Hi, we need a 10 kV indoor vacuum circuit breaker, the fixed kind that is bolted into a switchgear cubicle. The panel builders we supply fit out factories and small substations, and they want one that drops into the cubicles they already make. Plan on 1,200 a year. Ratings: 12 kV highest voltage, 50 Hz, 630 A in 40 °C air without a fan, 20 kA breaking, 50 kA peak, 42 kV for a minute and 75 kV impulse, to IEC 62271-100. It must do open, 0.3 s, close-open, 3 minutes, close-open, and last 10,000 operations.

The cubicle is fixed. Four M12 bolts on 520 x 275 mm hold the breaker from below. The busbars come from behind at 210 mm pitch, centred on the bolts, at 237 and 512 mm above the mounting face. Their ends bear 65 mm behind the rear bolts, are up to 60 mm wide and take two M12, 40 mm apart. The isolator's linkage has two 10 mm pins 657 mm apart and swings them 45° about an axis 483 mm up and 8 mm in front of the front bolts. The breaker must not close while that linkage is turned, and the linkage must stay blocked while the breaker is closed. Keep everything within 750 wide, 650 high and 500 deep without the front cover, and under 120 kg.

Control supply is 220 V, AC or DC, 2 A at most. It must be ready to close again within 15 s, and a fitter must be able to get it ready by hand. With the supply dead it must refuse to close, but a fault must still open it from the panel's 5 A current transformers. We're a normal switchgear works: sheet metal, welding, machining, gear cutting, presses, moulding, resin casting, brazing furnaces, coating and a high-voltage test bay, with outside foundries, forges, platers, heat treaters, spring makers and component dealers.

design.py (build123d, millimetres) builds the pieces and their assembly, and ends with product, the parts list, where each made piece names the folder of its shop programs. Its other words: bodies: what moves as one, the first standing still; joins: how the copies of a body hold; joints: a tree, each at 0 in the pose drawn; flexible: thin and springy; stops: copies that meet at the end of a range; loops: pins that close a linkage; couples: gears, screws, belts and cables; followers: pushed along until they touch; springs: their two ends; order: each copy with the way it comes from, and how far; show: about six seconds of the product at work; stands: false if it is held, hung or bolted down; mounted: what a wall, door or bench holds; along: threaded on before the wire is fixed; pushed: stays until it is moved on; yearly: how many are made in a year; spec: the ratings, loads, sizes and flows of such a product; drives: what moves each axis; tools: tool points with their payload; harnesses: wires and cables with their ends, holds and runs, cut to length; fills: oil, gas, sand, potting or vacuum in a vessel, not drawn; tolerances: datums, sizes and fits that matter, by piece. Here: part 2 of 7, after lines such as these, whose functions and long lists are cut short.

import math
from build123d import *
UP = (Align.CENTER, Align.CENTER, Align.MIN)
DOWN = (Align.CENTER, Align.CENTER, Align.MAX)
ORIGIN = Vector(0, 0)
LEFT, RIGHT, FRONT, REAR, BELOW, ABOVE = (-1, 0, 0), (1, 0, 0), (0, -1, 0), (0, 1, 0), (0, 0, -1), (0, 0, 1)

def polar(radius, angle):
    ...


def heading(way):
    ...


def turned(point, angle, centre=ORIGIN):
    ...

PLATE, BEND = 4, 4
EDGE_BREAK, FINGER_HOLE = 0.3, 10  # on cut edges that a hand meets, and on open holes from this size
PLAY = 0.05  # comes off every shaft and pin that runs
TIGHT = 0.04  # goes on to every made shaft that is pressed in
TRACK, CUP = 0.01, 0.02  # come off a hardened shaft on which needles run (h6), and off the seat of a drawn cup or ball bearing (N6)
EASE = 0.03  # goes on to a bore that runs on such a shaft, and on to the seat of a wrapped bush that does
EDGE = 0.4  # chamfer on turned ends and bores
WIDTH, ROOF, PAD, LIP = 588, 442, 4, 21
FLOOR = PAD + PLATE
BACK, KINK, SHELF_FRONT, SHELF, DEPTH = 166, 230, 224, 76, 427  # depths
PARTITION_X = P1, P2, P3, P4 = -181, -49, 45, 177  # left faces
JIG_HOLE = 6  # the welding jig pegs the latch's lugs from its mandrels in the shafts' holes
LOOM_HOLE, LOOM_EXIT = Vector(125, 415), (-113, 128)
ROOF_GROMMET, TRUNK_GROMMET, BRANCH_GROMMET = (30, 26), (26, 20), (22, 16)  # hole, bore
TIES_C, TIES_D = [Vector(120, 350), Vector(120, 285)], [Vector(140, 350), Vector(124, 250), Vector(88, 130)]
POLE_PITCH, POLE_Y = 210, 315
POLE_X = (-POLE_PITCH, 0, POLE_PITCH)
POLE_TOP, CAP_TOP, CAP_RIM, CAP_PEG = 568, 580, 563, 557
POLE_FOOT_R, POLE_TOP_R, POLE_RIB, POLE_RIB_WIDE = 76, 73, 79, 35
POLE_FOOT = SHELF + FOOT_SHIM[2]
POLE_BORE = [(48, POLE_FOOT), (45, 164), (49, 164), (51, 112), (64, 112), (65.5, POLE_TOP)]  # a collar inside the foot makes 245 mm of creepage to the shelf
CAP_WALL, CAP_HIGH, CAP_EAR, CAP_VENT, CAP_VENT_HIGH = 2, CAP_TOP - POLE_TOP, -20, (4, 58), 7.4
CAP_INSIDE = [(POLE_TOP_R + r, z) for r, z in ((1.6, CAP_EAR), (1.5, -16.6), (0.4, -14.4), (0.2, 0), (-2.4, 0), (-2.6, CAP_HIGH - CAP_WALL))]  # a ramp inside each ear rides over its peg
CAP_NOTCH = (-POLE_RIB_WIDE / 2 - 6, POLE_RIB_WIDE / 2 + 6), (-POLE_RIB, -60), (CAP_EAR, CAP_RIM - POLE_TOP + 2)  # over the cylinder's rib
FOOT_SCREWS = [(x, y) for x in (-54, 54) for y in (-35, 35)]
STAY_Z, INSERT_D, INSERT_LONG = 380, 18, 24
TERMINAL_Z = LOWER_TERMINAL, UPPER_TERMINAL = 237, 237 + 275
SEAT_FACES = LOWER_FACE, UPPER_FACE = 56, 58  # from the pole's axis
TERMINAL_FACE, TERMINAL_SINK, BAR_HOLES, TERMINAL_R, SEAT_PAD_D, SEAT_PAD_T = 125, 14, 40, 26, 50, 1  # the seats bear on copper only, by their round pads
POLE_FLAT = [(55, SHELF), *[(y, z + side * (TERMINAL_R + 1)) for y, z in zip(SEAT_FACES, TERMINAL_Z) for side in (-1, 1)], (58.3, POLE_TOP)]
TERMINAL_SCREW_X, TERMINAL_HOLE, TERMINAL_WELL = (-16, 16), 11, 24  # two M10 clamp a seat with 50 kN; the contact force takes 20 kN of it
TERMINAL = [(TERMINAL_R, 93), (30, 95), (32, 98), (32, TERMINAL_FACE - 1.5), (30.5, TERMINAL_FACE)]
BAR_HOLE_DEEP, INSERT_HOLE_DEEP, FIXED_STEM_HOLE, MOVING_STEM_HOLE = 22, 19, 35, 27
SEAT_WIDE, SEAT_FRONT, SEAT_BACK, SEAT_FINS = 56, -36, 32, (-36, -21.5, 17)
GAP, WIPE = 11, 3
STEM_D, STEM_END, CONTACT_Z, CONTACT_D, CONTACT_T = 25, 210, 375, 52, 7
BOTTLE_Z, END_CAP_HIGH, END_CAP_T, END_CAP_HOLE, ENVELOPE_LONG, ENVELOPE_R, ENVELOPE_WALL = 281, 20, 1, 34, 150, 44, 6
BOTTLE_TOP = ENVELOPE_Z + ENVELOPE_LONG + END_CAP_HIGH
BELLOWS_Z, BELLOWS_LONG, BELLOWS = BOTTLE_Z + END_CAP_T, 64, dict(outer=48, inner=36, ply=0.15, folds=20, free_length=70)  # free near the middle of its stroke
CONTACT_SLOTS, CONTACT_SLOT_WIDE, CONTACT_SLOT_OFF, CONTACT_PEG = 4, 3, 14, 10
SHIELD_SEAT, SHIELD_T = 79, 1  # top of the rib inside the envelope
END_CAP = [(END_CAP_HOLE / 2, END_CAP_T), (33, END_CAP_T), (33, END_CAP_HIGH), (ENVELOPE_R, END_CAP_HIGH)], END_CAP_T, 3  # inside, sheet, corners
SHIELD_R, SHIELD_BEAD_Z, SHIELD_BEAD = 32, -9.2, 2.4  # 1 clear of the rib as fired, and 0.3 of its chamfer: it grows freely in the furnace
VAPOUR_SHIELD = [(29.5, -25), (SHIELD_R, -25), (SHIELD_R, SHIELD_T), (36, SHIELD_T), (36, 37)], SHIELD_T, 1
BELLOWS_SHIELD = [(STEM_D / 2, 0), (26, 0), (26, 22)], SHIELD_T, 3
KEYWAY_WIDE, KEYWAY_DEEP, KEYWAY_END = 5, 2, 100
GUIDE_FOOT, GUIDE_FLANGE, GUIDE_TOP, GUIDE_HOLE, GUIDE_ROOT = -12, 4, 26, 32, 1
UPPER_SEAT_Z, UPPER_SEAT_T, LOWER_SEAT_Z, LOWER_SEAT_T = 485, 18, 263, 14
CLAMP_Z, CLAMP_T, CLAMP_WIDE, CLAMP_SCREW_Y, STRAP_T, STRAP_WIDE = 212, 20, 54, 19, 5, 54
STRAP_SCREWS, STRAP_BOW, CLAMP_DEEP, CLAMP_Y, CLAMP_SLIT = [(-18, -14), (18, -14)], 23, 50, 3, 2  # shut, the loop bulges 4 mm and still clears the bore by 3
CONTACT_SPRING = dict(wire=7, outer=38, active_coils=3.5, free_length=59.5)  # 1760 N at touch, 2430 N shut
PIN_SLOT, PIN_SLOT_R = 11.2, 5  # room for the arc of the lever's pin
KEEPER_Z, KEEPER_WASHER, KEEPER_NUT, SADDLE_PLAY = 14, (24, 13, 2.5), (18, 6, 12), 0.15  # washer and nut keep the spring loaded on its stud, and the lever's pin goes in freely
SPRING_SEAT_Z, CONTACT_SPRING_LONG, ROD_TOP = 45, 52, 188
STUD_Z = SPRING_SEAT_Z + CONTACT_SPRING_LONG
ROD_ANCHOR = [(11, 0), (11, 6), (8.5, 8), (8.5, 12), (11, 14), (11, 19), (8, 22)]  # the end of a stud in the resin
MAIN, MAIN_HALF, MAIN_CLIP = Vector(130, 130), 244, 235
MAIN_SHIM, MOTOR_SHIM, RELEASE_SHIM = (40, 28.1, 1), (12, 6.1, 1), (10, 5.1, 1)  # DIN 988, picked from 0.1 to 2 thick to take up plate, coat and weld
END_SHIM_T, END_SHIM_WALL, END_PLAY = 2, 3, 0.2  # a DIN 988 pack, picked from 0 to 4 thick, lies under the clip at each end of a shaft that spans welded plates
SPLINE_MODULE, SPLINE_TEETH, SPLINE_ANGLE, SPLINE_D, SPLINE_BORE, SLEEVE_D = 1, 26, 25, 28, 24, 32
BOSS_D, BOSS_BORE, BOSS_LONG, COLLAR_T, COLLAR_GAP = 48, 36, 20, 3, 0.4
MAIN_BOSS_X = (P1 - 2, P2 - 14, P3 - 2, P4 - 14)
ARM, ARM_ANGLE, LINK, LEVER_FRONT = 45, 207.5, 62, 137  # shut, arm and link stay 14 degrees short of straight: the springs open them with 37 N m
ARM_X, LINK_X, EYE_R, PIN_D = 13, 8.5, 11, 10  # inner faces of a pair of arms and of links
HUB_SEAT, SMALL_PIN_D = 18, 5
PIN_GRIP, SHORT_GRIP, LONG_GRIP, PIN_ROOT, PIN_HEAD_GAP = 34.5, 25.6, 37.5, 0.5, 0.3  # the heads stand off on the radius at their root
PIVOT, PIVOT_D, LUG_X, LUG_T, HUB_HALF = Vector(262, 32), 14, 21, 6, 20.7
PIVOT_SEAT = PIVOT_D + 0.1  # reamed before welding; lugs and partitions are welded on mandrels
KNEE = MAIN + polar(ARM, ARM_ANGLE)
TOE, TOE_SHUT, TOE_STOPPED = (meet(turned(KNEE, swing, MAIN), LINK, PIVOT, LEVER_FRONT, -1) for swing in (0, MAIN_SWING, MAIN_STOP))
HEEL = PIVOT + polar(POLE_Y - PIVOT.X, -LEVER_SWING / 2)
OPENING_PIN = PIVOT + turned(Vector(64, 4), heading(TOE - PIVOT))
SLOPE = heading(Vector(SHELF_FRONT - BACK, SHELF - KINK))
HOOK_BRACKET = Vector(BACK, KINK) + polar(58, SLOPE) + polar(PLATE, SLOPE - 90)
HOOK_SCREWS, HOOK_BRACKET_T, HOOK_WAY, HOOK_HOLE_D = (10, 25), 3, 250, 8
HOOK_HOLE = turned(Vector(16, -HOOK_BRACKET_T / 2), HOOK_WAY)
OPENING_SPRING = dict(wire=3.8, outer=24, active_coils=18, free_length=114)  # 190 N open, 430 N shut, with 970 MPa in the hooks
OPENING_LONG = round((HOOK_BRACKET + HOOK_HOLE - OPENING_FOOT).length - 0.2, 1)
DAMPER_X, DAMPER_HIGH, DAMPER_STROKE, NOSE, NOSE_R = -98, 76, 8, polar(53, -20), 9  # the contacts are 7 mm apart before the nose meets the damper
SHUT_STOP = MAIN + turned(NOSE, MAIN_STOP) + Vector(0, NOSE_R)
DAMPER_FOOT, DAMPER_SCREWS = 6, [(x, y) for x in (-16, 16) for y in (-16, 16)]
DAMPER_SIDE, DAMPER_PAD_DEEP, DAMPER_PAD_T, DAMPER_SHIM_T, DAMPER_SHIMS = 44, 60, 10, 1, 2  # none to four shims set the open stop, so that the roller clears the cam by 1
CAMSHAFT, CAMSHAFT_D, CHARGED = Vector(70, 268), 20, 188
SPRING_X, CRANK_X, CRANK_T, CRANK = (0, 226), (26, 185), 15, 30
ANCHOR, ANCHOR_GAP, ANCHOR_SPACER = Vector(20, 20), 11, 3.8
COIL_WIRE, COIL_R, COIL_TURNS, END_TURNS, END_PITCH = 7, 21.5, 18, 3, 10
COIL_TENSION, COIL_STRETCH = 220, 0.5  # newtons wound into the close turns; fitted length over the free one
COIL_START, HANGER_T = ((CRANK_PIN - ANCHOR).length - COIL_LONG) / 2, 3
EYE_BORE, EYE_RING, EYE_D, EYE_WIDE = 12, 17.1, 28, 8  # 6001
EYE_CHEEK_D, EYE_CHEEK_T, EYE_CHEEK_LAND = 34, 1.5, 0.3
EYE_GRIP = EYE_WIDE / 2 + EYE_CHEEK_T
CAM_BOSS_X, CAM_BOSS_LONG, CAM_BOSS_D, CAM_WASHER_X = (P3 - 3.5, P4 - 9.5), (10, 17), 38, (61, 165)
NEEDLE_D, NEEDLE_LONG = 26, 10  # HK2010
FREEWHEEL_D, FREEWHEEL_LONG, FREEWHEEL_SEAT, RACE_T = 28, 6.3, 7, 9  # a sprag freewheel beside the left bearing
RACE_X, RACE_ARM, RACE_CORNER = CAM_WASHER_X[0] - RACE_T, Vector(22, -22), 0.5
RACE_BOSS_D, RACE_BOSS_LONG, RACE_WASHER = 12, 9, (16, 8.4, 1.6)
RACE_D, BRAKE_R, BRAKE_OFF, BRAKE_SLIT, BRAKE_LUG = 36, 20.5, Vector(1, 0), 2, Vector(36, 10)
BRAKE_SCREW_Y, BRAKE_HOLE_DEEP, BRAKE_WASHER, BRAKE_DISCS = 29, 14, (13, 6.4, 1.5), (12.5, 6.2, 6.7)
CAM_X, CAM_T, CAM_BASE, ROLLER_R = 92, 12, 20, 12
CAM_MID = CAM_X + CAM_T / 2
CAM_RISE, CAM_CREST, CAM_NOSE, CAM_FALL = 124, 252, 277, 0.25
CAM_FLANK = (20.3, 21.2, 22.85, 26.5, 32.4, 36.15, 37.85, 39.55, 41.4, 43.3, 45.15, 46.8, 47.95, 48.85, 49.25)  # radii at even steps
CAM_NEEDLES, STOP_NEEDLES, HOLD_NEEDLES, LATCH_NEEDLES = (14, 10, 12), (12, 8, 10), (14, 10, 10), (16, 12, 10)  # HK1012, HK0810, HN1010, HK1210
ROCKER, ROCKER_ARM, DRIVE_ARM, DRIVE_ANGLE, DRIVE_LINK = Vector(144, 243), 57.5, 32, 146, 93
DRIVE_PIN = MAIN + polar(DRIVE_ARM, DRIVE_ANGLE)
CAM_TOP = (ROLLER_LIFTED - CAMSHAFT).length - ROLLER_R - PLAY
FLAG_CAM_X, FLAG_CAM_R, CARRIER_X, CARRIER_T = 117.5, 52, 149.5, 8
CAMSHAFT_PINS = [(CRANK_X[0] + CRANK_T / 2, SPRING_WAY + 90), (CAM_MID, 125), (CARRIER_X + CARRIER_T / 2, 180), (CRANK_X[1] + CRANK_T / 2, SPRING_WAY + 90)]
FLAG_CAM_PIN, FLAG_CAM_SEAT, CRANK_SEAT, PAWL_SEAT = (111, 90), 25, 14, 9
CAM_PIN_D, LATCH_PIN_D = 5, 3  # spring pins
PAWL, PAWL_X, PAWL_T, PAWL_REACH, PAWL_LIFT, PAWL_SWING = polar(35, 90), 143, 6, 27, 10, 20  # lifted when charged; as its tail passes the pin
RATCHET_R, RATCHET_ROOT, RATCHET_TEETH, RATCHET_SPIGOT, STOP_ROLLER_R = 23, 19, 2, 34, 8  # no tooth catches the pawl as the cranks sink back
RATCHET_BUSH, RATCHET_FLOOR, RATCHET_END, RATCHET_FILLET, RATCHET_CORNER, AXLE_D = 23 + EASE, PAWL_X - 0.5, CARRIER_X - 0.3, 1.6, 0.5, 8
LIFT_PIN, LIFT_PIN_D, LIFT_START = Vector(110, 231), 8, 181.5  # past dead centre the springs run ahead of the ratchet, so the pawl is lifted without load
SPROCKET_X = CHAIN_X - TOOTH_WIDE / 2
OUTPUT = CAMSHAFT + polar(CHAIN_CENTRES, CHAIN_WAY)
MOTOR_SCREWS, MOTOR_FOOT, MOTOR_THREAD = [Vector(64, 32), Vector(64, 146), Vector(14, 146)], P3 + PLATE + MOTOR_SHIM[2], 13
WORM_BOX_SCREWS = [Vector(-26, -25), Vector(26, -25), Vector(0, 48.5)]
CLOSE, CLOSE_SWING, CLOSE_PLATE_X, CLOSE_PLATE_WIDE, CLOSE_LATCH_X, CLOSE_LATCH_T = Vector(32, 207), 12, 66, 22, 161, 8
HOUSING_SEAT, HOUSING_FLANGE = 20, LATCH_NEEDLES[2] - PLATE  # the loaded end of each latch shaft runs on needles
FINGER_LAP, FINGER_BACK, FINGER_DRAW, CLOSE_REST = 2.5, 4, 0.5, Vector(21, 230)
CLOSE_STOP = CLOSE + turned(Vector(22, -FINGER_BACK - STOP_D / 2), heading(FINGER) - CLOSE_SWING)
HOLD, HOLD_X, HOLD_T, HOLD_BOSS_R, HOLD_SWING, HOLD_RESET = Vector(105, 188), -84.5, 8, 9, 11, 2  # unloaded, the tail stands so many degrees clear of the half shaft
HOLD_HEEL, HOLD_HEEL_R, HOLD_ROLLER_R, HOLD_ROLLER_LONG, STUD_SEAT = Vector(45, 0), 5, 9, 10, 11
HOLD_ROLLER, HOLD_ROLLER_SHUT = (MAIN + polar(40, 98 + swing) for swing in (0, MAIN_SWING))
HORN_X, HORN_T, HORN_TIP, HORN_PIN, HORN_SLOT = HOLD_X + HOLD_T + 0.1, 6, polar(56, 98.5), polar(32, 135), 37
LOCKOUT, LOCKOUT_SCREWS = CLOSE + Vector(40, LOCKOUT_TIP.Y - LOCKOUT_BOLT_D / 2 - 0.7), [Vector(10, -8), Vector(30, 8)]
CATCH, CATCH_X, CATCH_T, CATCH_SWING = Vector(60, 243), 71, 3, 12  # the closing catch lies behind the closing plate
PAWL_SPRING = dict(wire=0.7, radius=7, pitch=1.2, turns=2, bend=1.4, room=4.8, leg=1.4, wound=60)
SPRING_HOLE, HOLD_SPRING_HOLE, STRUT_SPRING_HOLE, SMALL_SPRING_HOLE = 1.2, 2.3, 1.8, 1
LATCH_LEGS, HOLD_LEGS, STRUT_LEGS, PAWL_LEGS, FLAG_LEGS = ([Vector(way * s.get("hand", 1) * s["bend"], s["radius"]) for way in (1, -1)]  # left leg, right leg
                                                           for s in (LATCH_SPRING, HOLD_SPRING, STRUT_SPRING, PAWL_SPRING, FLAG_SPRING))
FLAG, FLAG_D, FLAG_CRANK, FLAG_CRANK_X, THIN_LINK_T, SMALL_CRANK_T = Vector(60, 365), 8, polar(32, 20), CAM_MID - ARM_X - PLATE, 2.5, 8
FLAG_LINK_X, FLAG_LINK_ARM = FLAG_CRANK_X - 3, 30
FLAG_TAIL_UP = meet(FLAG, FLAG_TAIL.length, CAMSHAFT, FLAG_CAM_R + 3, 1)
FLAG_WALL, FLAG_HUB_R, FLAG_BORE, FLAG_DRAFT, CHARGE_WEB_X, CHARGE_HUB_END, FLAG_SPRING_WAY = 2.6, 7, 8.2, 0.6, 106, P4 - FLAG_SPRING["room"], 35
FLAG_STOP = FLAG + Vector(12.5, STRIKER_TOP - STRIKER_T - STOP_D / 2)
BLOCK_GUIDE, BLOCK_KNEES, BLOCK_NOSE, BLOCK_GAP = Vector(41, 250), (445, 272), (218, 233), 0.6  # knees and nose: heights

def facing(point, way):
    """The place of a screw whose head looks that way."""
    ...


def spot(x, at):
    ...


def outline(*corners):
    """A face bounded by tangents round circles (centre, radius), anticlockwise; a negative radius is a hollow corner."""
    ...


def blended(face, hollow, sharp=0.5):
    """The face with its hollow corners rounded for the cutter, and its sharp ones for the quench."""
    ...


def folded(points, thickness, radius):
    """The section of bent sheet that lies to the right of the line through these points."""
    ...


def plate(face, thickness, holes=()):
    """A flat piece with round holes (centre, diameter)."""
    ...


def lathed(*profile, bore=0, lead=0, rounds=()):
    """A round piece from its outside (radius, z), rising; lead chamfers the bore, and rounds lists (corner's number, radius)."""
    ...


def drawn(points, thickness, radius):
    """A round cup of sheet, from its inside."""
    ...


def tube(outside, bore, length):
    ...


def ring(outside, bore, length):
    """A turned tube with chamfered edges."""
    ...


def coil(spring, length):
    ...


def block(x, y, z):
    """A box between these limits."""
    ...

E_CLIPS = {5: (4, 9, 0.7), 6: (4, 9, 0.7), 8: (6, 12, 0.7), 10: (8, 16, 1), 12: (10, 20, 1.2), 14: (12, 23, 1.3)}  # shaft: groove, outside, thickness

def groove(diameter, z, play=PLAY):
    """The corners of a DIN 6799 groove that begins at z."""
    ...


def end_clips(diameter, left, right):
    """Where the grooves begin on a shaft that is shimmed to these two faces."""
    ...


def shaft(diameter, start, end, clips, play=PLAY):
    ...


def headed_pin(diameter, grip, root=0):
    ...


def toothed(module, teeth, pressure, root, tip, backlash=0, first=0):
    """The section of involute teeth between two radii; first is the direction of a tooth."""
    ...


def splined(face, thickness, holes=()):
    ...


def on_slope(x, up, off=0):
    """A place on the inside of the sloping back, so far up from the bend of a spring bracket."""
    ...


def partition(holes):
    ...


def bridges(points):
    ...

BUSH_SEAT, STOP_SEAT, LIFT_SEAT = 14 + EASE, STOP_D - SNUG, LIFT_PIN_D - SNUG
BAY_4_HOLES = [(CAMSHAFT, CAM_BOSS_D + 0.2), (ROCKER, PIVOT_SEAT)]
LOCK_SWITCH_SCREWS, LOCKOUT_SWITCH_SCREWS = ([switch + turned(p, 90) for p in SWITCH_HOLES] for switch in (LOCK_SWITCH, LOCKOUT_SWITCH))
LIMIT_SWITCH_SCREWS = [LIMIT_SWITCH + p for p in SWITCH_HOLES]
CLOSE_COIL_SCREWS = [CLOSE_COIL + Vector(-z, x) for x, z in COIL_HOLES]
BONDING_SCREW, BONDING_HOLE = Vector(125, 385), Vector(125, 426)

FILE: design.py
def make_partition_c():
    return partition([*BAY_4_HOLES, (CLOSE, BUSH_SEAT), (FLAG, FLAG_D + 1), (CATCH, 5), (CAMSHAFT + RACE_ARM, RACE_BOSS_D + 0.2), (LOOM_HOLE, BRANCH_GROMMET[0]), *bridges(TIES_C), *[(p, 6.6) for p in MOTOR_SCREWS],
                      *[(p, 3.4) for p in CLOSE_COIL_SCREWS], *[(LOCKOUT + p, 3.4) for p in LOCKOUT_SCREWS], *[(p, 3) for p in LOCKOUT_SWITCH_SCREWS], (BLOCK_GUIDE, 4)])


def make_partition_d():
    return partition([*BAY_4_HOLES, (CLOSE, HOUSING_SEAT), (FLAG, FLAG_BORE), *bridges(TIES_D), (BONDING_HOLE, 10), (LIFT_PIN, LIFT_SEAT), (BONDING_SCREW, 4),
                      *[(p, STOP_SEAT) for p in (CLOSE_REST, CLOSE_STOP, FLAG_STOP)], (CLOSE + LATCH_LEGS[1], SPRING_HOLE), (FLAG + turned(FLAG_LEGS[1], FLAG_SPRING_WAY), SMALL_SPRING_HOLE),
                      *[(p, 3) for p in LIMIT_SWITCH_SCREWS], *[(OUTPUT + p, 5.5) for p in WORM_BOX_SCREWS]])


def make_threaded_boss():
    """M12 through: the four mounting points and the earthing point"""
    return lathed((13.5, 0), (14, 0.5), (14, PAD), (10, PAD), (10, 17.5), (9.5, 18), bore=12, lead=EDGE)


def make_race_boss():
    """M8 through: the brake collar's eye is bolted to its wide end"""
    r, shoulder = RACE_BOSS_D / 2, P3 + PLATE - RACE_X + RACE_BOSS_LONG
    return lathed((r - EDGE, 0), (r, EDGE), (r, shoulder), (8, shoulder), (8, RACE_BOSS_LONG - EDGE), (8 - EDGE, RACE_BOSS_LONG), bore=8, lead=EDGE)


def make_main_boss():
    return ring(BOSS_D, BOSS_BORE, BOSS_LONG)


def make_short_camshaft_boss():
    return ring(CAM_BOSS_D, NEEDLE_D - CUP, CAM_BOSS_LONG[0])


def make_camshaft_boss():
    return ring(CAM_BOSS_D, NEEDLE_D - CUP, CAM_BOSS_LONG[1])


def make_lever_lug():
    """It ties the base to the shelf, so that the contact springs can't prise them apart."""
    drop, top = FLOOR - PIVOT.Y, SHELF - PLATE - PIVOT.Y
    return plate(outline(((-20, drop), 0), ((20, drop), 0), ((10, top), 0), ((-20, top), 0)), LUG_T, [(ORIGIN, PIVOT_SEAT)])


def make_anchor_lug():
    drop = FLOOR - ANCHOR.Y
    return plate(outline(((-11, drop), 0), ((24, drop), 0), (ORIGIN, 11)), PLATE, [(ORIGIN, 12.2)])


def make_damper_pad():
    """Welded to the base between two partitions, into which it leads the opening blow; drawn about the damper's axis"""
    left, right = P1 + PLATE + 0.1 - DAMPER_X, P2 - 0.1 - DAMPER_X
    with BuildSketch() as face:
        with Locations(((left + right) / 2, 0)):
            RectangleRounded(right - left, DAMPER_PAD_DEEP, 3)
    return plate(face.sketch, DAMPER_PAD_T, [(p, 8) for p in DAMPER_SCREWS])


def make_damper_shim():
    with BuildSketch() as face:
        RectangleRounded(DAMPER_SIDE, DAMPER_SIDE, 6)
    return plate(face.sketch, DAMPER_SHIM_T, [(p, 5.5) for p in DAMPER_SCREWS])


def slope_at(z):
    """The inside of the sloping back at this height."""
    return HOOK_BRACKET + polar((z - HOOK_BRACKET.Y) / math.sin(math.radians(SLOPE)), SLOPE)


def make_stop_lug():
    """Welded to the sloping back. If the main shaft flies on beyond the cam, the latch sector's nose meets it before the toggles pass their centre"""
    foot, top = (slope_at(SHUT_STOP.Y + up) - SHUT_STOP for up in (0, 34))
    return plate(outline(((-5, 3), 3), (foot, 0), (top, 0), ((-5, 12), 3)), CAM_T, [((0, 9), JIG_HOLE)])


def make_pawl_lug():
    """Welded to the sloping back, drawn about the hold shaft. The hold pawl's heel works between its jaws"""
    front, throat, jaw, lean = 39, 54, 12, 10
    rest, high = turned(HOLD_HEEL, -HOLD_SWING) + polar(HOLD_HEEL_R, lean - 90), HOLD_HEEL.Y + HOLD_HEEL_R
    root, lip = (rest + polar((x - rest.X) / math.cos(math.radians(lean)), lean) for x in (throat, front))
    foot, top = (slope_at(HOLD.Y + z) - HOLD for z in (lip.Y - jaw, high + jaw))
    with BuildSketch() as face:
        Polygon((front, foot.Y), foot, top, (front, top.Y), (front, high), (throat, high), root, lip, align=None)
        fillet(face.vertices().filter_by_position(Axis.X, 0, throat + 1), 3)
    return plate(face.sketch, CAM_T, [((throat + 4, z), JIG_HOLE) for z in (high + jaw / 2, lip.Y - jaw / 2)])


# ======================================================================== Poles
def make_pole_cylinder():
    """Cast epoxy tube. Its origin is on the floor under its axis."""
    stay = POLE_Y - BACK
    with BuildPart() as room:
        add(lathed(*POLE_BORE, rounds=[(k, 1.5) for k in (1, 2, 3)]))
        with BuildSketch(Plane.YZ):
            Polygon((POLE_TOP_R, SHELF), (POLE_TOP_R, POLE_TOP), *POLE_FLAT[::-1], align=None)
        extrude(amount=50, both=True, mode=Mode.SUBTRACT)
    with BuildPart() as rib:
        with BuildSketch(Plane.XY.offset(POLE_FOOT)) as section:
            with Locations((0, -POLE_RIB)):
                Trapezoid(POLE_RIB_WIDE + 12, 14, 70, rotation=180, align=(Align.CENTER, Align.MAX))
            fillet(section.vertices().group_by(Axis.Y)[0], 2)
        extrude(amount=CAP_RIM + 1 - POLE_FOOT)
        fillet(rib.edges().group_by(Axis.Z)[-1].sort_by(Axis.Y)[:-1], 1.5)
    with BuildPart() as pole:
        add(lathed((80, POLE_FOOT), (80, SHELF + 30), (POLE_FOOT_R, SHELF + 40), (POLE_TOP_R, POLE_TOP), rounds=[(3, 0.6)]))
        add(rib.part)
        sheds = [p for s in (96, 113, 130) for p in ((22, s - 5), (35, s - 2), (35, s + 2), (22, s + 5))]
        with Locations(facing((0, 0, STAY_Z), FRONT)):  # ribbed stay to the back of the case
            add(lathed((22, 60), *sheds, (22, stay)))
        sheds = [p for s in (90, 108) for p in ((41, s - 5), (49, s - 2), (49, s + 2), (41, s + 5))]
        with Locations(*[facing((0, 0, z), REAR) for z in TERMINAL_Z]):  # terminal ports
            add(lathed((41, 50), *sheds, (41, TERMINAL_FACE - 5), (39, TERMINAL_FACE - 3)))
        add(room.part, mode=Mode.SUBTRACT)
        for face, z in zip(SEAT_FACES, TERMINAL_Z):
            with Locations(facing((0, 0, z), REAR)):
                add(lathed((TERMINAL_R, face), *TERMINAL), mode=Mode.SUBTRACT)
        with Locations(*INSERT_PLACES):
            add(lathed(*INSERT), mode=Mode.SUBTRACT)
        with Locations(*[facing((way[0] * (POLE_TOP_R + 1), 0, CAP_PEG), way) for way in (LEFT, RIGHT)]):
            Cone(2.5, 2, 2, align=DOWN)  # the cap's ears snap over these
    return pole.part


INSERT = [(INSERT_D / 2, 0), (INSERT_D / 2, 8), (7.5, 9.5), (7.5, 13.5), (INSERT_D / 2, 15), (INSERT_D / 2, INSERT_LONG - 2), (7, INSERT_LONG)]
TERMINAL_PLACES = [Pos(0, 0, z) * Rot(-90, 0, 90) for z in TERMINAL_Z]
INSERT_PLACES = [*[Pos(x, y, POLE_FOOT) for x, y in FOOT_SCREWS], facing((0, BACK - POLE_Y, STAY_Z), REAR)]


def make_pole_insert():
    """Knurled, like the terminals and the drive rod's studs, so that it can't turn in the resin; knurls are drawn plain"""
    with BuildPart() as insert:
        add(lathed(*INSERT))
        Cylinder(5, INSERT_HOLE_DEEP, align=UP, mode=Mode.SUBTRACT)  # M10
    return insert.part


def cap_room():
    return lathed(*CAP_INSIDE, rounds=[(k, CAP_WALL / 4) for k in (3, 5)])


def make_pole_cap():
    """A vented lid: a rim round the cylinder, and a roof on two walls and two posts. Its origin is the cylinder's top."""
    rim, eaves, outer = CAP_RIM - POLE_TOP, CAP_HIGH - CAP_WALL, POLE_TOP_R + 2.5
    with BuildPart() as cap:
        add(lathed((outer, CAP_EAR), (outer, CAP_WALL - 0.3), (POLE_TOP_R - 0.5, CAP_WALL), (POLE_TOP_R - 0.5, eaves), (77, eaves + 0.4), (77, CAP_HIGH),
                   rounds=[(k, CAP_WALL / 4) for k in (1, 2, 3)]))
        with BuildSketch(Plane.YZ) as waste:  # under the rim only two ears are left
            with Locations((0, rim)):
                Rectangle(200, 20, align=(Align.CENTER, Align.MAX))
            with Locations((0, CAP_PEG - POLE_TOP + 5)):
                SlotCenterToCenter(10, 11, rotation=90, mode=Mode.SUBTRACT)
            fillet(waste.vertices().sort_by_distance((0, rim))[:2], CAP_WALL)
            with Locations((0, CAP_PEG - POLE_TOP)):
                Circle(2.3)
            with Locations(*[(side * sum(CAP_VENT) / 2, CAP_HIGH / 2) for side in (-1, 1)]):
                RectangleRounded(CAP_VENT[1] - CAP_VENT[0], CAP_VENT_HIGH, 1.5)  # vents
        extrude(amount=80, both=True, mode=Mode.SUBTRACT)
        add(cap_room(), mode=Mode.SUBTRACT)
        add(block(*CAP_NOTCH), mode=Mode.SUBTRACT)
    return cap.part


def cast_terminal(face):
    """Cast into the cylinder. Its outer face takes a bar end 50 or 60: two M12, 40 apart"""
    with BuildPart() as terminal:
        add(lathed((TERMINAL_R, face), *TERMINAL))
        with Locations((0, 0, TERMINAL_FACE)):
            with Locations(*[(0, y) for y in TERMINAL_SCREW_X]):
                CounterBoreHole(TERMINAL_HOLE / 2, TERMINAL_WELL / 2, TERMINAL_SINK)
            with GridLocations(BAR_HOLES, 0, 2, 1):
                Hole(6, BAR_HOLE_DEEP)
        chamfer(terminal.faces().sort_by(Axis.Z)[-1].inner_wires().edges(), EDGE_BREAK)  # no burr may lift the bar
    return terminal.part


def make_terminal():
    return cast_terminal(LOWER_FACE)


def make_upper_terminal():
    return cast_terminal(UPPER_FACE)


def padded(profile, face, z):
    """A seat whose back is milled down round a pad, with the terminal's two M10."""
    with BuildPart() as seat:
        add(profile)
        with BuildSketch(Plane((0, face, z), z_dir=FRONT)):
            Circle(SEAT_WIDE)
            Circle(SEAT_PAD_D / 2, mode=Mode.SUBTRACT)
        extrude(amount=SEAT_PAD_T, mode=Mode.SUBTRACT)
        with Locations(*[facing((x, face, z), REAR) for x in TERMINAL_SCREW_X]):
            Hole(5, face - SEAT_BACK)
    return seat.part


def upper_seat_blank():
    """A length of finned profile from which the interrupter hangs."""
    with BuildPart() as seat:
        with BuildSketch(Plane.YZ) as section:
            Polygon((SEAT_FRONT, 0), (UPPER_FACE, 0), (UPPER_FACE, 56), (SEAT_BACK, 56), (SEAT_BACK, UPPER_SEAT_T), (SEAT_FRONT, UPPER_SEAT_T), align=None)
            with Locations(*[(y, 0) for y in SEAT_FINS]):
                Rectangle(4.5, 48, align=Align.MIN)
            fillet(section.vertices(), 1.5)
        extrude(amount=SEAT_WIDE / 2, both=True)
        Hole(6.75)
    return seat.part


def make_upper_seat():
    return padded(upper_seat_blank(), UPPER_FACE, UPPER_TERMINAL - UPPER_SEAT_Z)


def lower_seat_blank():
    with BuildPart() as seat:
        with BuildSketch(Plane.YZ) as section:
            Polygon((SEAT_FRONT, 0), (SEAT_BACK, 0), (SEAT_BACK, -55), (LOWER_FACE, -55), (LOWER_FACE, LOWER_SEAT_T), (SEAT_FRONT, LOWER_SEAT_T), align=None)
            fillet(section.vertices(), 3)
        extrude(amount=SEAT_WIDE / 2, both=True)
        with Locations((0, 0, LOWER_SEAT_T)):
            CounterSinkHole(GUIDE_HOLE / 2, GUIDE_HOLE / 2 + GUIDE_ROOT, counter_sink_angle=90)
        with Locations(*STRAP_SCREWS):
            Hole(4)
    return seat.part


def make_lower_seat():
    return padded(lower_seat_blank(), LOWER_FACE, LOWER_TERMINAL - LOWER_SEAT_Z)


def make_envelope():
    bore, rib = ENVELOPE_R - ENVELOPE_WALL, 34
    with BuildPart() as envelope:
        Cylinder(ENVELOPE_R, ENVELOPE_LONG, align=UP)
        add(lathed((bore, 0), (bore, SHIELD_SEAT - 11), (rib, SHIELD_SEAT - 7), (rib, SHIELD_SEAT), (bore, SHIELD_SEAT), (bore, ENVELOPE_LONG)), mode=Mode.SUBTRACT)
    return envelope.part


def make_end_cap():
    """Its alloy shrinks with the alumina as the braze cools."""
    return drawn(*END_CAP)


def make_vapour_shield():
    """Its flat step lies on the envelope's rib; a bead is then rolled out under the rib. It is not brazed."""
    inside, thickness, corner = VAPOUR_SHIELD
    bead = [(SHIELD_R + SHIELD_BEAD * (not k), SHIELD_BEAD_Z + SHIELD_BEAD * k) for k in (-1, 0, 1)]
    return drawn(inside[:2] + bead + inside[2:], thickness, corner)


def make_bellows_shield():
    return drawn(*BELLOWS_SHIELD)


def make_bellows():
    return tube(BELLOWS["outer"], BELLOWS["inner"], BELLOWS_LONG)


def make_contact():
    """Slanted slots drive the arc round the rim. The face is at z = CONTACT_T."""
    with BuildPart() as contact:
        Cylinder(CONTACT_D / 2, CONTACT_T, align=UP)
        fillet(contact.edges().sort_by(Axis.Z)[-1], 2.5)
        with Locations((0, 0, CONTACT_T)):
            CounterBoreHole(CONTACT_PEG / 2, 9, 1.5)
        with BuildSketch():
            with PolarLocations(0, CONTACT_SLOTS):
                with Locations((CONTACT_SLOT_OFF, 15)):
                    SlotCenterToCenter(30, CONTACT_SLOT_WIDE, rotation=90)
        extrude(amount=CONTACT_T, mode=Mode.SUBTRACT)
    return contact.part


def make_fixed_contact():
    """The other hand: face to face the petals lie over each other, and the current loops through the arc."""
    with BuildPart() as contact:
        add(make_contact())
        mirror(about=Plane.XZ, mode=Mode.REPLACE)
    return contact.part


def stem_head(z):
    """The copper backing of a contact whose back lies at z. It ends inside the slots, so that it doesn't bridge the petals."""
    peg, land = (CONTACT_PEG - PLAY) / 2, CONTACT_SLOT_OFF - CONTACT_SLOT_WIDE / 2 - 0.5
    return [(16, z - 8), (land, z - 4), (land, z), (peg, z), (peg, z + 3 - EDGE), (peg - EDGE, z + 3)]


def make_fixed_stem():
    """From its outer face, at z = 0, to the contact."""
    collar = UPPER_SEAT_Z - BOTTLE_TOP + END_CAP_T
    with BuildPart() as stem:
        add(lathed((16, 0), (END_CAP_HOLE / 2, 1), (END_CAP_HOLE / 2, collar), (21, collar), (21, collar + 4), (16, collar + 9),
                   *stem_head(UPPER_SEAT_Z - CONTACT_Z - GAP - CONTACT_T)))
        Cylinder(6, FIXED_STEM_HOLE, align=UP, mode=Mode.SUBTRACT)  # M12
    return stem.part


def make_moving_stem():
    shoulder = BELLOWS_Z + BELLOWS_LONG + 1 - STEM_END
    with BuildPart() as stem:
        add(lathed((STEM_D / 2 - 1, 0), (STEM_D / 2, 1), (STEM_D / 2, shoulder), (16, shoulder), *stem_head(CONTACT_Z - CONTACT_T - STEM_END)))
        Cylinder(6, MOVING_STEM_HOLE, align=UP, mode=Mode.SUBTRACT)  # M12
        with BuildSketch(Plane.XZ.offset(KEYWAY_DEEP - STEM_D / 2)):  # the guide's key runs here, so that the bellows is never twisted
            SlotCenterToCenter(2 * KEYWAY_END, KEYWAY_WIDE, rotation=90)
        extrude(amount=-3, mode=Mode.SUBTRACT)
    return stem.part


def make_stem_guide():
    """Its bore and key are closest at the flange, and open toward both ends."""
    bore, seat, neck = STEM_D / 2 + 0.1, GUIDE_HOLE / 2 - 0.1, END_CAP_HOLE / 2 - 0.1
    draft = [(0.15, GUIDE_FOOT), (0, 0), (0.25, GUIDE_TOP)]
    with BuildPart() as guide:
        add(lathed((seat - 0.6, GUIDE_FOOT), (seat - 0.15, GUIDE_FOOT + 1), (seat, 0), (21, 0), (21, GUIDE_FLANGE - 1.5), (20.5, GUIDE_FLANGE), (neck, GUIDE_FLANGE), (neck - 0.1, GUIDE_FLANGE + END_CAP_T),
                   (15.5, GUIDE_FLANGE + 2.5), (15.2, GUIDE_TOP), rounds=[(2, GUIDE_ROOT), (8, GUIDE_ROOT)]))
        add(lathed(*[(bore + off, z) for off, z in draft]), mode=Mode.SUBTRACT)
        for off, z in draft:
            with BuildSketch(Plane.XY.offset(z)):
                with Locations((0, bore)):
                    Rectangle(KEYWAY_WIDE - 0.2 - 2 * off, 2 * (KEYWAY_DEEP - 0.1 - off))
        loft(ruled=True)
    return guide.part


def make_stem_clamp():
    with BuildPart() as clamp:
        with BuildSketch():
            with Locations((0, CLAMP_Y)):
                RectangleRounded(CLAMP_WIDE, CLAMP_DEEP, 1.5)
            Circle(STEM_D / 2, mode=Mode.SUBTRACT)
            Rectangle(CLAMP_SLIT, 30, align=(Align.CENTER, Align.MIN), mode=Mode.SUBTRACT)
            with Locations(*STRAP_SCREWS):
                Circle(4, mode=Mode.SUBTRACT)
        extrude(amount=CLAMP_T)
        with Locations(facing((0, CLAMP_SCREW_Y, CLAMP_T / 2), RIGHT)):
            Cylinder(4.5, CLAMP_WIDE, align=UP, mode=Mode.SUBTRACT)
            Cylinder(4, CLAMP_WIDE, align=DOWN, mode=Mode.SUBTRACT)
    return clamp.part


def make_flexible_link():
    """A loop of copper foils, 270 mm2, welded solid at both ends."""
    high = LOWER_SEAT_Z - CLAMP_Z + STRAP_T
    with BuildPart() as link:
        with BuildSketch(Plane.YZ):
            with Locations((0, high / 2)):
                SlotCenterToCenter(2 * STRAP_BOW, high)
                SlotCenterToCenter(2 * STRAP_BOW, high - 2 * STRAP_T, mode=Mode.SUBTRACT)
            with Locations((20, 0)):
                Rectangle(high, high, align=Align.MIN, mode=Mode.SUBTRACT)
        extrude(amount=STRAP_WIDE / 2, both=True)
        Hole(14)
        with Locations(*STRAP_SCREWS):
            Hole(4.5)
    return link.part


def make_drive_rod():
    """Ribbed epoxy between two studs; its skirt shrouds the contact spring. Its origin is the spring's upper end."""
    top = ROD_TOP - STUD_Z
    sheds = [p for z in (26, 43, 60, 77) for p in ((20, z - 4), (38, z - 1.5), (38, z + 1.5), (20, z + 4))]
    with BuildPart() as rod:
        add(lathed((27, -14), (27, 4), (38, 7.5), (38, 10.5), (20, 13), *sheds, (20, top - 3), (17, top)))
        add(lathed((22, -14), (21.5, 0), (20, 0), (20, 4), *[(r, 4 + z) for r, z in ROD_ANCHOR]), mode=Mode.SUBTRACT)
        add(lathed(*[(r, top - z) for r, z in ROD_ANCHOR[::-1]]), mode=Mode.SUBTRACT)
    return rod.part


def make_upper_stud():
    return lathed(*[(r, -z) for r, z in ROD_ANCHOR[::-1]], (6, 0), (6, 41), (5, 42))  # M12: sets the contact gap


def make_lower_stud():
    """The lever's pin rises in its slot by the contact wipe. The M12 at its end takes the nut that keeps the spring."""
    pin, r, shoulder = HEEL.Y - STUD_Z, 10 - PLAY / 2, KEEPER_Z - STUD_Z
    nut = shoulder - KEEPER_WASHER[2]
    tip = nut - KEEPER_NUT[1] - 1
    with BuildPart() as stud:
        add(lathed((5, tip), (6, tip + 1), (6, nut), (4.7, nut), (4.7, shoulder), (r - EDGE, shoulder), (r, shoulder + EDGE), (r, 0), (20, 0), (20, 4), *[(r, 4 + z) for r, z in ROD_ANCHOR]))
        with BuildSketch(Plane.YZ):
            with Locations((0, pin - PIN_D / 2)):
                RectangleRounded(PIN_SLOT, PIN_D + GAP + WIPE + 1, PIN_SLOT_R, align=(Align.CENTER, Align.MIN))
        extrude(amount=11, both=True, mode=Mode.SUBTRACT)
    return stud.part


def make_spring_seat():
    """Its skirt stands on the keeper washer until the contacts touch; then it rides on the lever's pin like a saddle."""
    pin = HEEL.Y - SPRING_SEAT_Z
    with BuildPart() as seat:
        add(lathed((12.8, KEEPER_Z - SPRING_SEAT_Z), (12.8, -4), (20 - EDGE, -4), (20, EDGE - 4), (20, -EDGE), (20 - EDGE, 0), bore=20, lead=EDGE))
        with BuildSketch(Plane.YZ):
            with Locations((0, pin + PIN_D / 2 + SADDLE_PLAY)):
                RectangleRounded(PIN_SLOT, 2 * PIN_D, PIN_SLOT_R, align=(Align.CENTER, Align.MAX))
        extrude(amount=14, both=True, mode=Mode.SUBTRACT)
    return seat.part


def make_contact_spring():
    return coil(CONTACT_SPRING, CONTACT_SPRING_LONG)


# ======================================================================== Main shaft and pole linkage
def make_main_shaft():
    with BuildPart() as main:
        r = (SPLINE_D - PLAY) / 2
        extrude(toothed(SPLINE_MODULE, SPLINE_TEETH, SPLINE_ANGLE, SPLINE_D / 2 - 2.25 * SPLINE_MODULE, r, PLAY), amount=MAIN_HALF, both=True)
        add(lathed((r - 1.5, -MAIN_HALF), (r + 1, 2.5 - MAIN_HALF), (r + 1, MAIN_HALF - 2.5), (r - 1.5, MAIN_HALF)), mode=Mode.INTERSECT)
        with Locations((0, 0, MAIN_CLIP), (0, 0, -MAIN_CLIP - 1.6)):
            add(tube(30, 26.6, 1.6), mode=Mode.SUBTRACT)  # DIN 471 28
    return main.part


ARM_OUT = ARM_X + PLATE
SHIMMED = POLE_PITCH + ARM_OUT + MAIN_SHIM[2]
SLEEVES = {  # left ends, and length
    "end": ((-MAIN_CLIP, SHIMMED), MAIN_CLIP - SHIMMED),
    "arm": ([x - ARM_X for x in POLE_X], 2 * ARM_X),
    "outer": ((ARM_OUT - POLE_PITCH, CAM_X + CAM_T), POLE_PITCH - ARM_OUT - CAM_X - CAM_T),
    "inner": ((-ARM_OUT, ARM_OUT), CAM_X - ARM_OUT),  # inner ends
}


def sleeve(kind):
    return ring(SLEEVE_D - PLAY, SPLINE_D, SLEEVES[kind][1])


def make_end_sleeve():
    return sleeve("end")


def make_arm_sleeve():
    return sleeve("arm")


def make_outer_journal():
    return sleeve("outer")


def make_inner_journal():
    """The two collars locate the main shaft from outside the middle bosses"""
    with BuildPart() as journal:
        add(sleeve("inner"))
        with Locations((0, 0, MAIN_BOSS_X[2] + BOSS_LONG + COLLAR_GAP - ARM_OUT)):
            add(tube(BOSS_BORE + 2, SPLINE_D, COLLAR_T))
    return journal.part


def make_pole_arm():
    return splined(outline((ORIGIN, 20), (KNEE - MAIN, EYE_R)), PLATE, [(KNEE - MAIN, PIN_D)])

def make_drive_arm():
    return splined(outline((ORIGIN, 21), (DRIVE_PIN - MAIN, EYE_R)), CAM_T, [(DRIVE_PIN - MAIN, PIN_D)])


def make_latch_sector():
    """Carries the hold roller and the pin that drives the interlock horn; its nose swings between the damper and the stop lug."""
    stud = HOLD_ROLLER - MAIN
    with BuildSketch() as face:
        add(outline((ORIGIN, 21), (stud, 10), (HORN_PIN, 8)))
        add(outline((ORIGIN, 21), (NOSE, NOSE_R)))
    return splined(blended(face.sketch, 8, 1), CAM_T, [(stud, STUD_SEAT), (HORN_PIN, STOP_SEAT)])


def link(length, eye):
    return plate(outline((ORIGIN, EYE_R), ((length, 0), EYE_R)), PLATE, [(ORIGIN, eye), ((length, 0), eye)])


def make_pole_link():
    return link(LINK, PIN_D)


def make_drive_link():
    return link(DRIVE_LINK, PIN_D + EASE)


def make_link_spacer():
    return ring(16, PIN_D + 0.2, 2 * LINK_X)


def make_link_pin():
    return headed_pin(PIN_D, PIN_GRIP, PIN_ROOT)


def make_long_link_pin():
    return headed_pin(PIN_D, LONG_GRIP, PIN_ROOT)


def make_short_link_pin():
    return headed_pin(PIN_D, SHORT_GRIP, PIN_ROOT)


def make_pole_lever():
    toe, heel = TOE - PIVOT, HEEL - PIVOT
    return plate(outline((toe, EYE_R), (ORIGIN, 18), (heel, EYE_R), (ORIGIN, 18)), PLATE, [(ORIGIN, HUB_SEAT), *[(p, PIN_D) for p in (toe, heel, OPENING_PIN - PIVOT)]])


def make_lever_hub():
    r = (HUB_SEAT + TIGHT) / 2
    return lathed((r - 0.5, -HUB_HALF), (r, 1 - HUB_HALF), (r, -ARM_X), (11, -ARM_X), (11, ARM_X), (r, ARM_X), (r, HUB_HALF - 1), (r - 0.5, HUB_HALF), bore=PIVOT_D, lead=EDGE)


LEVER_SPAN, ROCKER_SPAN = (-POLE_PITCH - LUG_X - LUG_T, POLE_PITCH + LUG_X + LUG_T), (P3, P4 + PLATE)
LEVER_CLIPS = end_clips(PIVOT_D, *LEVER_SPAN)
ROCKER_CLIPS = sorted((*end_clips(PIVOT_D, *ROCKER_SPAN), CAM_MID - HUB_HALF - END_PLAY - E_CLIPS[PIVOT_D][2], CAM_MID + HUB_HALF + END_PLAY))


def make_lever_shaft():
    return shaft(PIVOT_D, -MAIN_HALF, MAIN_HALF, LEVER_CLIPS)


def make_spring_bracket():
    with BuildPart() as bracket:
        with BuildSketch(Plane.YZ):
            add(folded([HOOK_BRACKET - polar(34, SLOPE), HOOK_BRACKET, HOOK_BRACKET + polar(26, HOOK_WAY)], HOOK_BRACKET_T, 3))
        extrude(amount=10, both=True)
        with Locations(*[on_slope(0, up) for up in HOOK_SCREWS]):
            Hole(3.3, 4)
        with Locations(facing(spot(0, HOOK_BRACKET + HOOK_HOLE), spot(0, polar(1, HOOK_WAY - 90)))):
            Hole(HOOK_HOLE_D / 2, 4)
    return bracket.part


def make_opening_spring():
    """The coil, with a hook at each end."""
    wire, mean = OPENING_SPRING["wire"], OPENING_SPRING["outer"] - OPENING_SPRING["wire"]
    with BuildPart() as spring:
        with BuildLine(Plane.XZ):
            eye = CenterArc((0, mean / 2), mean / 2, 135, 225)
            JernArc(eye @ 1, eye % 1, 10 * mean, 3)
        with BuildSketch(Plane.XY.offset(mean / 2)):
            with Locations((mean / 2, 0)):
                Circle(wire / 2)
        sweep()
        mirror(about=Plane.XY.offset(OPENING_LONG / 2))
        add(Pos(0, 0, mean - wire / 2) * coil(OPENING_SPRING, OPENING_LONG - 2 * mean + wire))
        Cylinder(mean, OPENING_LONG, align=UP, mode=Mode.INTERSECT)  # the fitted length runs to the middle of the wire
    return spring.part


# ======================================================================== Cam, rocker and charging shaft
def make_rocker_arm():
    return plate(outline((ORIGIN, 14), ((ROCKER_ARM, 0), EYE_R)), PLATE, [(ORIGIN, HUB_SEAT), ((ROCKER_ARM, 0), PIN_D + EASE), ((FLAG_LINK_ARM, 0), SMALL_PIN_D)])


def make_rocker_shaft():
    """Its grooves are shallow, as the two beside the hub lie where it bends"""
    return shaft(PIVOT_D, P3 - 6.5, P4 + PLATE + 6.5, ROCKER_CLIPS)


def make_cam_roller():
    return ring(2 * ROLLER_R, CAM_NEEDLES[0] - CUP, 2 * LINK_X)


def make_roller_pin():
    """The cam roller's needles run on it; its long end works the closing catch."""
    r, head, end = (PIN_D - TRACK) / 2, PIN_D / 2 + 2, CAM_MID + ARM_OUT + PIN_HEAD_GAP - CATCH_X + 0.7
    return lathed((head - EDGE, -2), (head, EDGE - 2), (head, 0), (r, 0), *groove(PIN_D, PIN_GRIP, TRACK), (r, end - 0.5), (r - 0.5, end), rounds=[(3, PIN_ROOT)])


def cross_drilled(piece, diameter, *holes, reach=22):
    """The piece with holes (z, direction) through its axis, for spring pins."""
    with BuildPart() as drilled:
        add(piece)
        with Locations(*[facing((0, 0, z), polar(1, angle)) for z, angle in holes]):
            Cylinder(diameter / 2, 2 * reach, mode=Mode.SUBTRACT)
    return drilled.part


def make_charging_shaft():
    return cross_drilled(shaft(CAMSHAFT_D, CRANK_X[0], CRANK_X[1] + CRANK_T, (), TRACK), CAM_PIN_D, *CAMSHAFT_PINS, FLAG_CAM_PIN)


def make_closing_cam():
    step = (CAM_CREST - CAM_RISE) / (len(CAM_FLANK) + 1)
    rise = [polar(r, CAM_RISE + k * step) for k, r in enumerate((CAM_BASE, *CAM_FLANK, CAM_TOP))]
    with BuildSketch() as face:
        with BuildLine():
            flank = Spline(*rise, tangents=(polar(1, CAM_RISE + 90), polar(1, CAM_CREST + 90)), tangent_scalars=(1, 1))
            fall = TangentArc(rise[-1], polar(CAM_TOP - CAM_FALL, CAM_NOSE), tangent=flank % 1)
            base = CenterArc(ORIGIN, CAM_BASE, CAM_NOSE, 360 + CAM_RISE - CAM_NOSE)
            Line(fall @ 1, base @ 0)
        make_face()
    return cross_drilled(plate(blended(face.sketch, 5.5, 2), CAM_T, [(ORIGIN, CAMSHAFT_D)]), CAM_PIN_D, (CAM_T / 2, CAMSHAFT_PINS[1][1]))


def make_spring_crank():
    return cross_drilled(plate(outline((ORIGIN, 19), ((CRANK, 0), 12)), CRANK_T, [(ORIGIN, CAMSHAFT_D), ((CRANK, 0), CRANK_SEAT)]), CAM_PIN_D, (CRANK_T / 2, 90))


def make_crank_pin():
    """z = 0 is the middle of the spring; the M10 at the outer end clamps the bearing's inner ring between its cheeks."""
    seat, journal, web, half = (CRANK_SEAT + TIGHT) / 2, EYE_BORE / 2, CRANK_X[0], EYE_GRIP
    return lathed((4, -half - 16), (5, -half - 15), (5, -half - 3), (3.85, -half - 3), (3.85, 0.2 - half), (journal, 0.2 - half), (journal, half), (8, half), (8, web),
                  (seat, web), (seat, web + CRANK_T - 1), (seat - 0.5, web + CRANK_T))


def make_eye_cheek():
    """Its land bears on the inner ring only. It is larger than the hanger's bore, so the hanger can't leave its bearing"""
    r, land = EYE_CHEEK_D / 2, 8
    return lathed((land, 0), (land + EYE_CHEEK_LAND, EYE_CHEEK_LAND), (r, EYE_CHEEK_LAND), (r, EYE_CHEEK_T), bore=EYE_BORE + 0.1)


def hanger(eye, bore):
    """The spring's end coils are screwed through its four holes; the next turn lies in the notch of its edge."""
    with BuildSketch() as face:
        add(outline((ORIGIN, eye), ((26, 0), 13)))
        with Locations((27.5, 0)):
            RectangleRounded(29, 58, 2)
    coils = [((COIL_START + END_PITCH * (k / 2 + 0.25), -COIL_R * (-1) ** k), COIL_WIRE + 0.5) for k in range(2 * END_TURNS - 1)]
    return plate(face.sketch, HANGER_T, [(ORIGIN, bore), *coils])


def make_upper_hanger():
    return hanger(19, EYE_D - CUP)


def make_lower_hanger():
    return hanger(11, 12)


def make_anchor_pin():
    return headed_pin(12, ANCHOR_GAP + 2 * PLATE + 0.4)


def make_anchor_spacer():
    return ring(18, 12.2, ANCHOR_SPACER)


def make_closing_spring():
    """Wound close, with initial tension. Its open end turns pull 60 N as drawn; from 220 N on all turns give, at 15 N/mm, to 1100 N charged. The pair stores 77 J."""
    pitches = [END_PITCH] * END_TURNS + [COIL_WIRE + COIL_STRETCH / COIL_TURNS] * COIL_TURNS + [END_PITCH] * END_TURNS  # the stretch is spread over the close turns
    with BuildPart() as spring:
        with BuildLine() as path:
            for k, pitch in enumerate(pitches):
                for start in range(0, 360, 60):
                    ThreePointArc(*[polar(COIL_R, angle) + Vector(0, 0, sum(pitches[:k]) + pitch * angle / 360) for angle in (start, start + 30, start + 60)])
        with BuildSketch(Plane((COIL_R, 0, 0), z_dir=path.edges().sort_by(Axis.Z)[0] % 0)):
            Circle(COIL_WIRE / 2)
        sweep()
        for side, pitch in ((1, COIL_WIRE), (-1, END_PITCH)):
            with BuildSketch(Plane.XZ):
                with Locations((side * COIL_R, END_TURNS * END_PITCH + side * pitch / 4)):
                    Rectangle(3, COIL_TURNS * COIL_WIRE + 1, align=(Align.CENTER, Align.MIN))
            revolve(axis=Axis.Z, revolution_arc=180)
    return spring.part


def make_freewheel_race():
    """After closing the cranks fly on 90 degrees past the bottom. The freewheel then locks, and they drag the race back through its brake until the springs are slack"""
    r = RACE_D / 2
    with BuildPart() as race:
        add(lathed((r - EDGE, 0), (r, EDGE), (r, RACE_T - EDGE), (r - EDGE, RACE_T)))
        with Locations((0, 0, RACE_T)):
            CounterBoreHole((CAMSHAFT_D + EASE) / 2, FREEWHEEL_D / 2, FREEWHEEL_SEAT)
        fillet(race.edges().filter_by(GeomType.CIRCLE).group_by(Axis.Z)[2].sort_by(SortBy.RADIUS)[-1], RACE_CORNER)
    return race.part


def brake_blank():
    with BuildSketch() as face:
        add(outline(((8, -8), 8), (RACE_ARM, 8), ((BRAKE_LUG.X - 6, -BRAKE_HOLE_DEEP), 6), (BRAKE_LUG - Vector(1, 1), 1), ((1, BRAKE_LUG.Y - 1), 1)))
        with Locations(BRAKE_OFF):
            Circle(BRAKE_R)
    return plate(blended(face.sketch, 5.5), RACE_T, [(ORIGIN, RACE_D), (RACE_ARM, 8.5)])


def make_brake_collar():
    """A slit band round the race, bolted to the case by its eye. The drag works against its springs, so it can't seize"""
    with BuildPart() as collar:
        add(brake_blank())
        add(block((0, BRAKE_LUG.X), (-BRAKE_SLIT / 2, BRAKE_SLIT / 2), (0, RACE_T)), mode=Mode.SUBTRACT)
        with Locations(facing((BRAKE_SCREW_Y, -BRAKE_SLIT / 2, RACE_T / 2), REAR)):
            Cylinder(3.2, BRAKE_LUG.Y + BRAKE_SLIT, align=UP, mode=Mode.SUBTRACT)
            Cylinder(3, BRAKE_HOLE_DEEP, align=DOWN, mode=Mode.SUBTRACT)  # M6
    return collar.part


def make_cam_spacer():
    return ring(28, CAMSHAFT_D + 0.1, CAM_X - CAM_WASHER_X[0] - 2)


def make_carrier_spacer():
    return ring(28, CAMSHAFT_D + 0.1, CAM_WASHER_X[1] - CARRIER_X - CARRIER_T)


def make_flag_cam_hub():
    start, seat = CAM_X + CAM_T, (FLAG_CAM_SEAT + TIGHT) / 2
    hub = lathed((14 - EDGE, start), (14, start + EDGE), (14, FLAG_CAM_X), (seat, FLAG_CAM_X), (seat, SPROCKET_X - 1.2), (seat - 0.5, SPROCKET_X - 0.2), bore=CAMSHAFT_D, lead=EDGE)
    return cross_drilled(hub, CAM_PIN_D, FLAG_CAM_PIN)


def make_flag_cam():
    """Its narrow tip is still lifting the flag as the springs pass dead centre."""
    tip = polar(FLAG_CAM_R - 3, heading(FLAG_TAIL_UP - CAMSHAFT) + CHARGED + 1)
    return plate(outline((ORIGIN, 18), (tip, 3)), 2, [(ORIGIN, FLAG_CAM_SEAT)])


def make_pawl_carrier():
    return cross_drilled(plate(outline((ORIGIN, 18), (PAWL, 10)), CARRIER_T, [(ORIGIN, CAMSHAFT_D), (PAWL, PAWL_SEAT)]), CAM_PIN_D, (CARRIER_T / 2, CAMSHAFT_PINS[2][1]))


STOP_ROLLER_X, STOP_ROLLER_LONG = CARRIER_X + CARRIER_T + 0.2, 12  # its clip lies beyond the latch


def make_pawl_pin():
    """Carries the drive pawl on one side of the carrier and the stop roller on the other."""
    head, end = PAWL_X - PAWL_SPRING["room"], STOP_ROLLER_X + STOP_ROLLER_LONG + 0.2
    journal, seat, axle = (PIN_D - PLAY) / 2, (PAWL_SEAT + TIGHT) / 2, (AXLE_D - TRACK) / 2
    with BuildPart() as pin:
        add(lathed((9, head - 1.8), (9, head), (6, head), (6, PAWL_X - 0.1), (journal, PAWL_X - 0.1), (journal, CARRIER_X), (seat, CARRIER_X), (seat, CARRIER_X + CARRIER_T - 0.5),
                   (axle, CARRIER_X + CARRIER_T), *groove(AXLE_D, end, TRACK), (axle, end + 2), (axle - 0.5, end + 2.5)))
        with Locations(PAWL_LEGS[0] + Vector(0, 0, head)):
            Hole(SMALL_SPRING_HOLE / 2, 2)
    return pin.part


def make_stop_roller():
    return ring(2 * STOP_ROLLER_R, STOP_NEEDLES[0] - CUP, STOP_ROLLER_LONG)
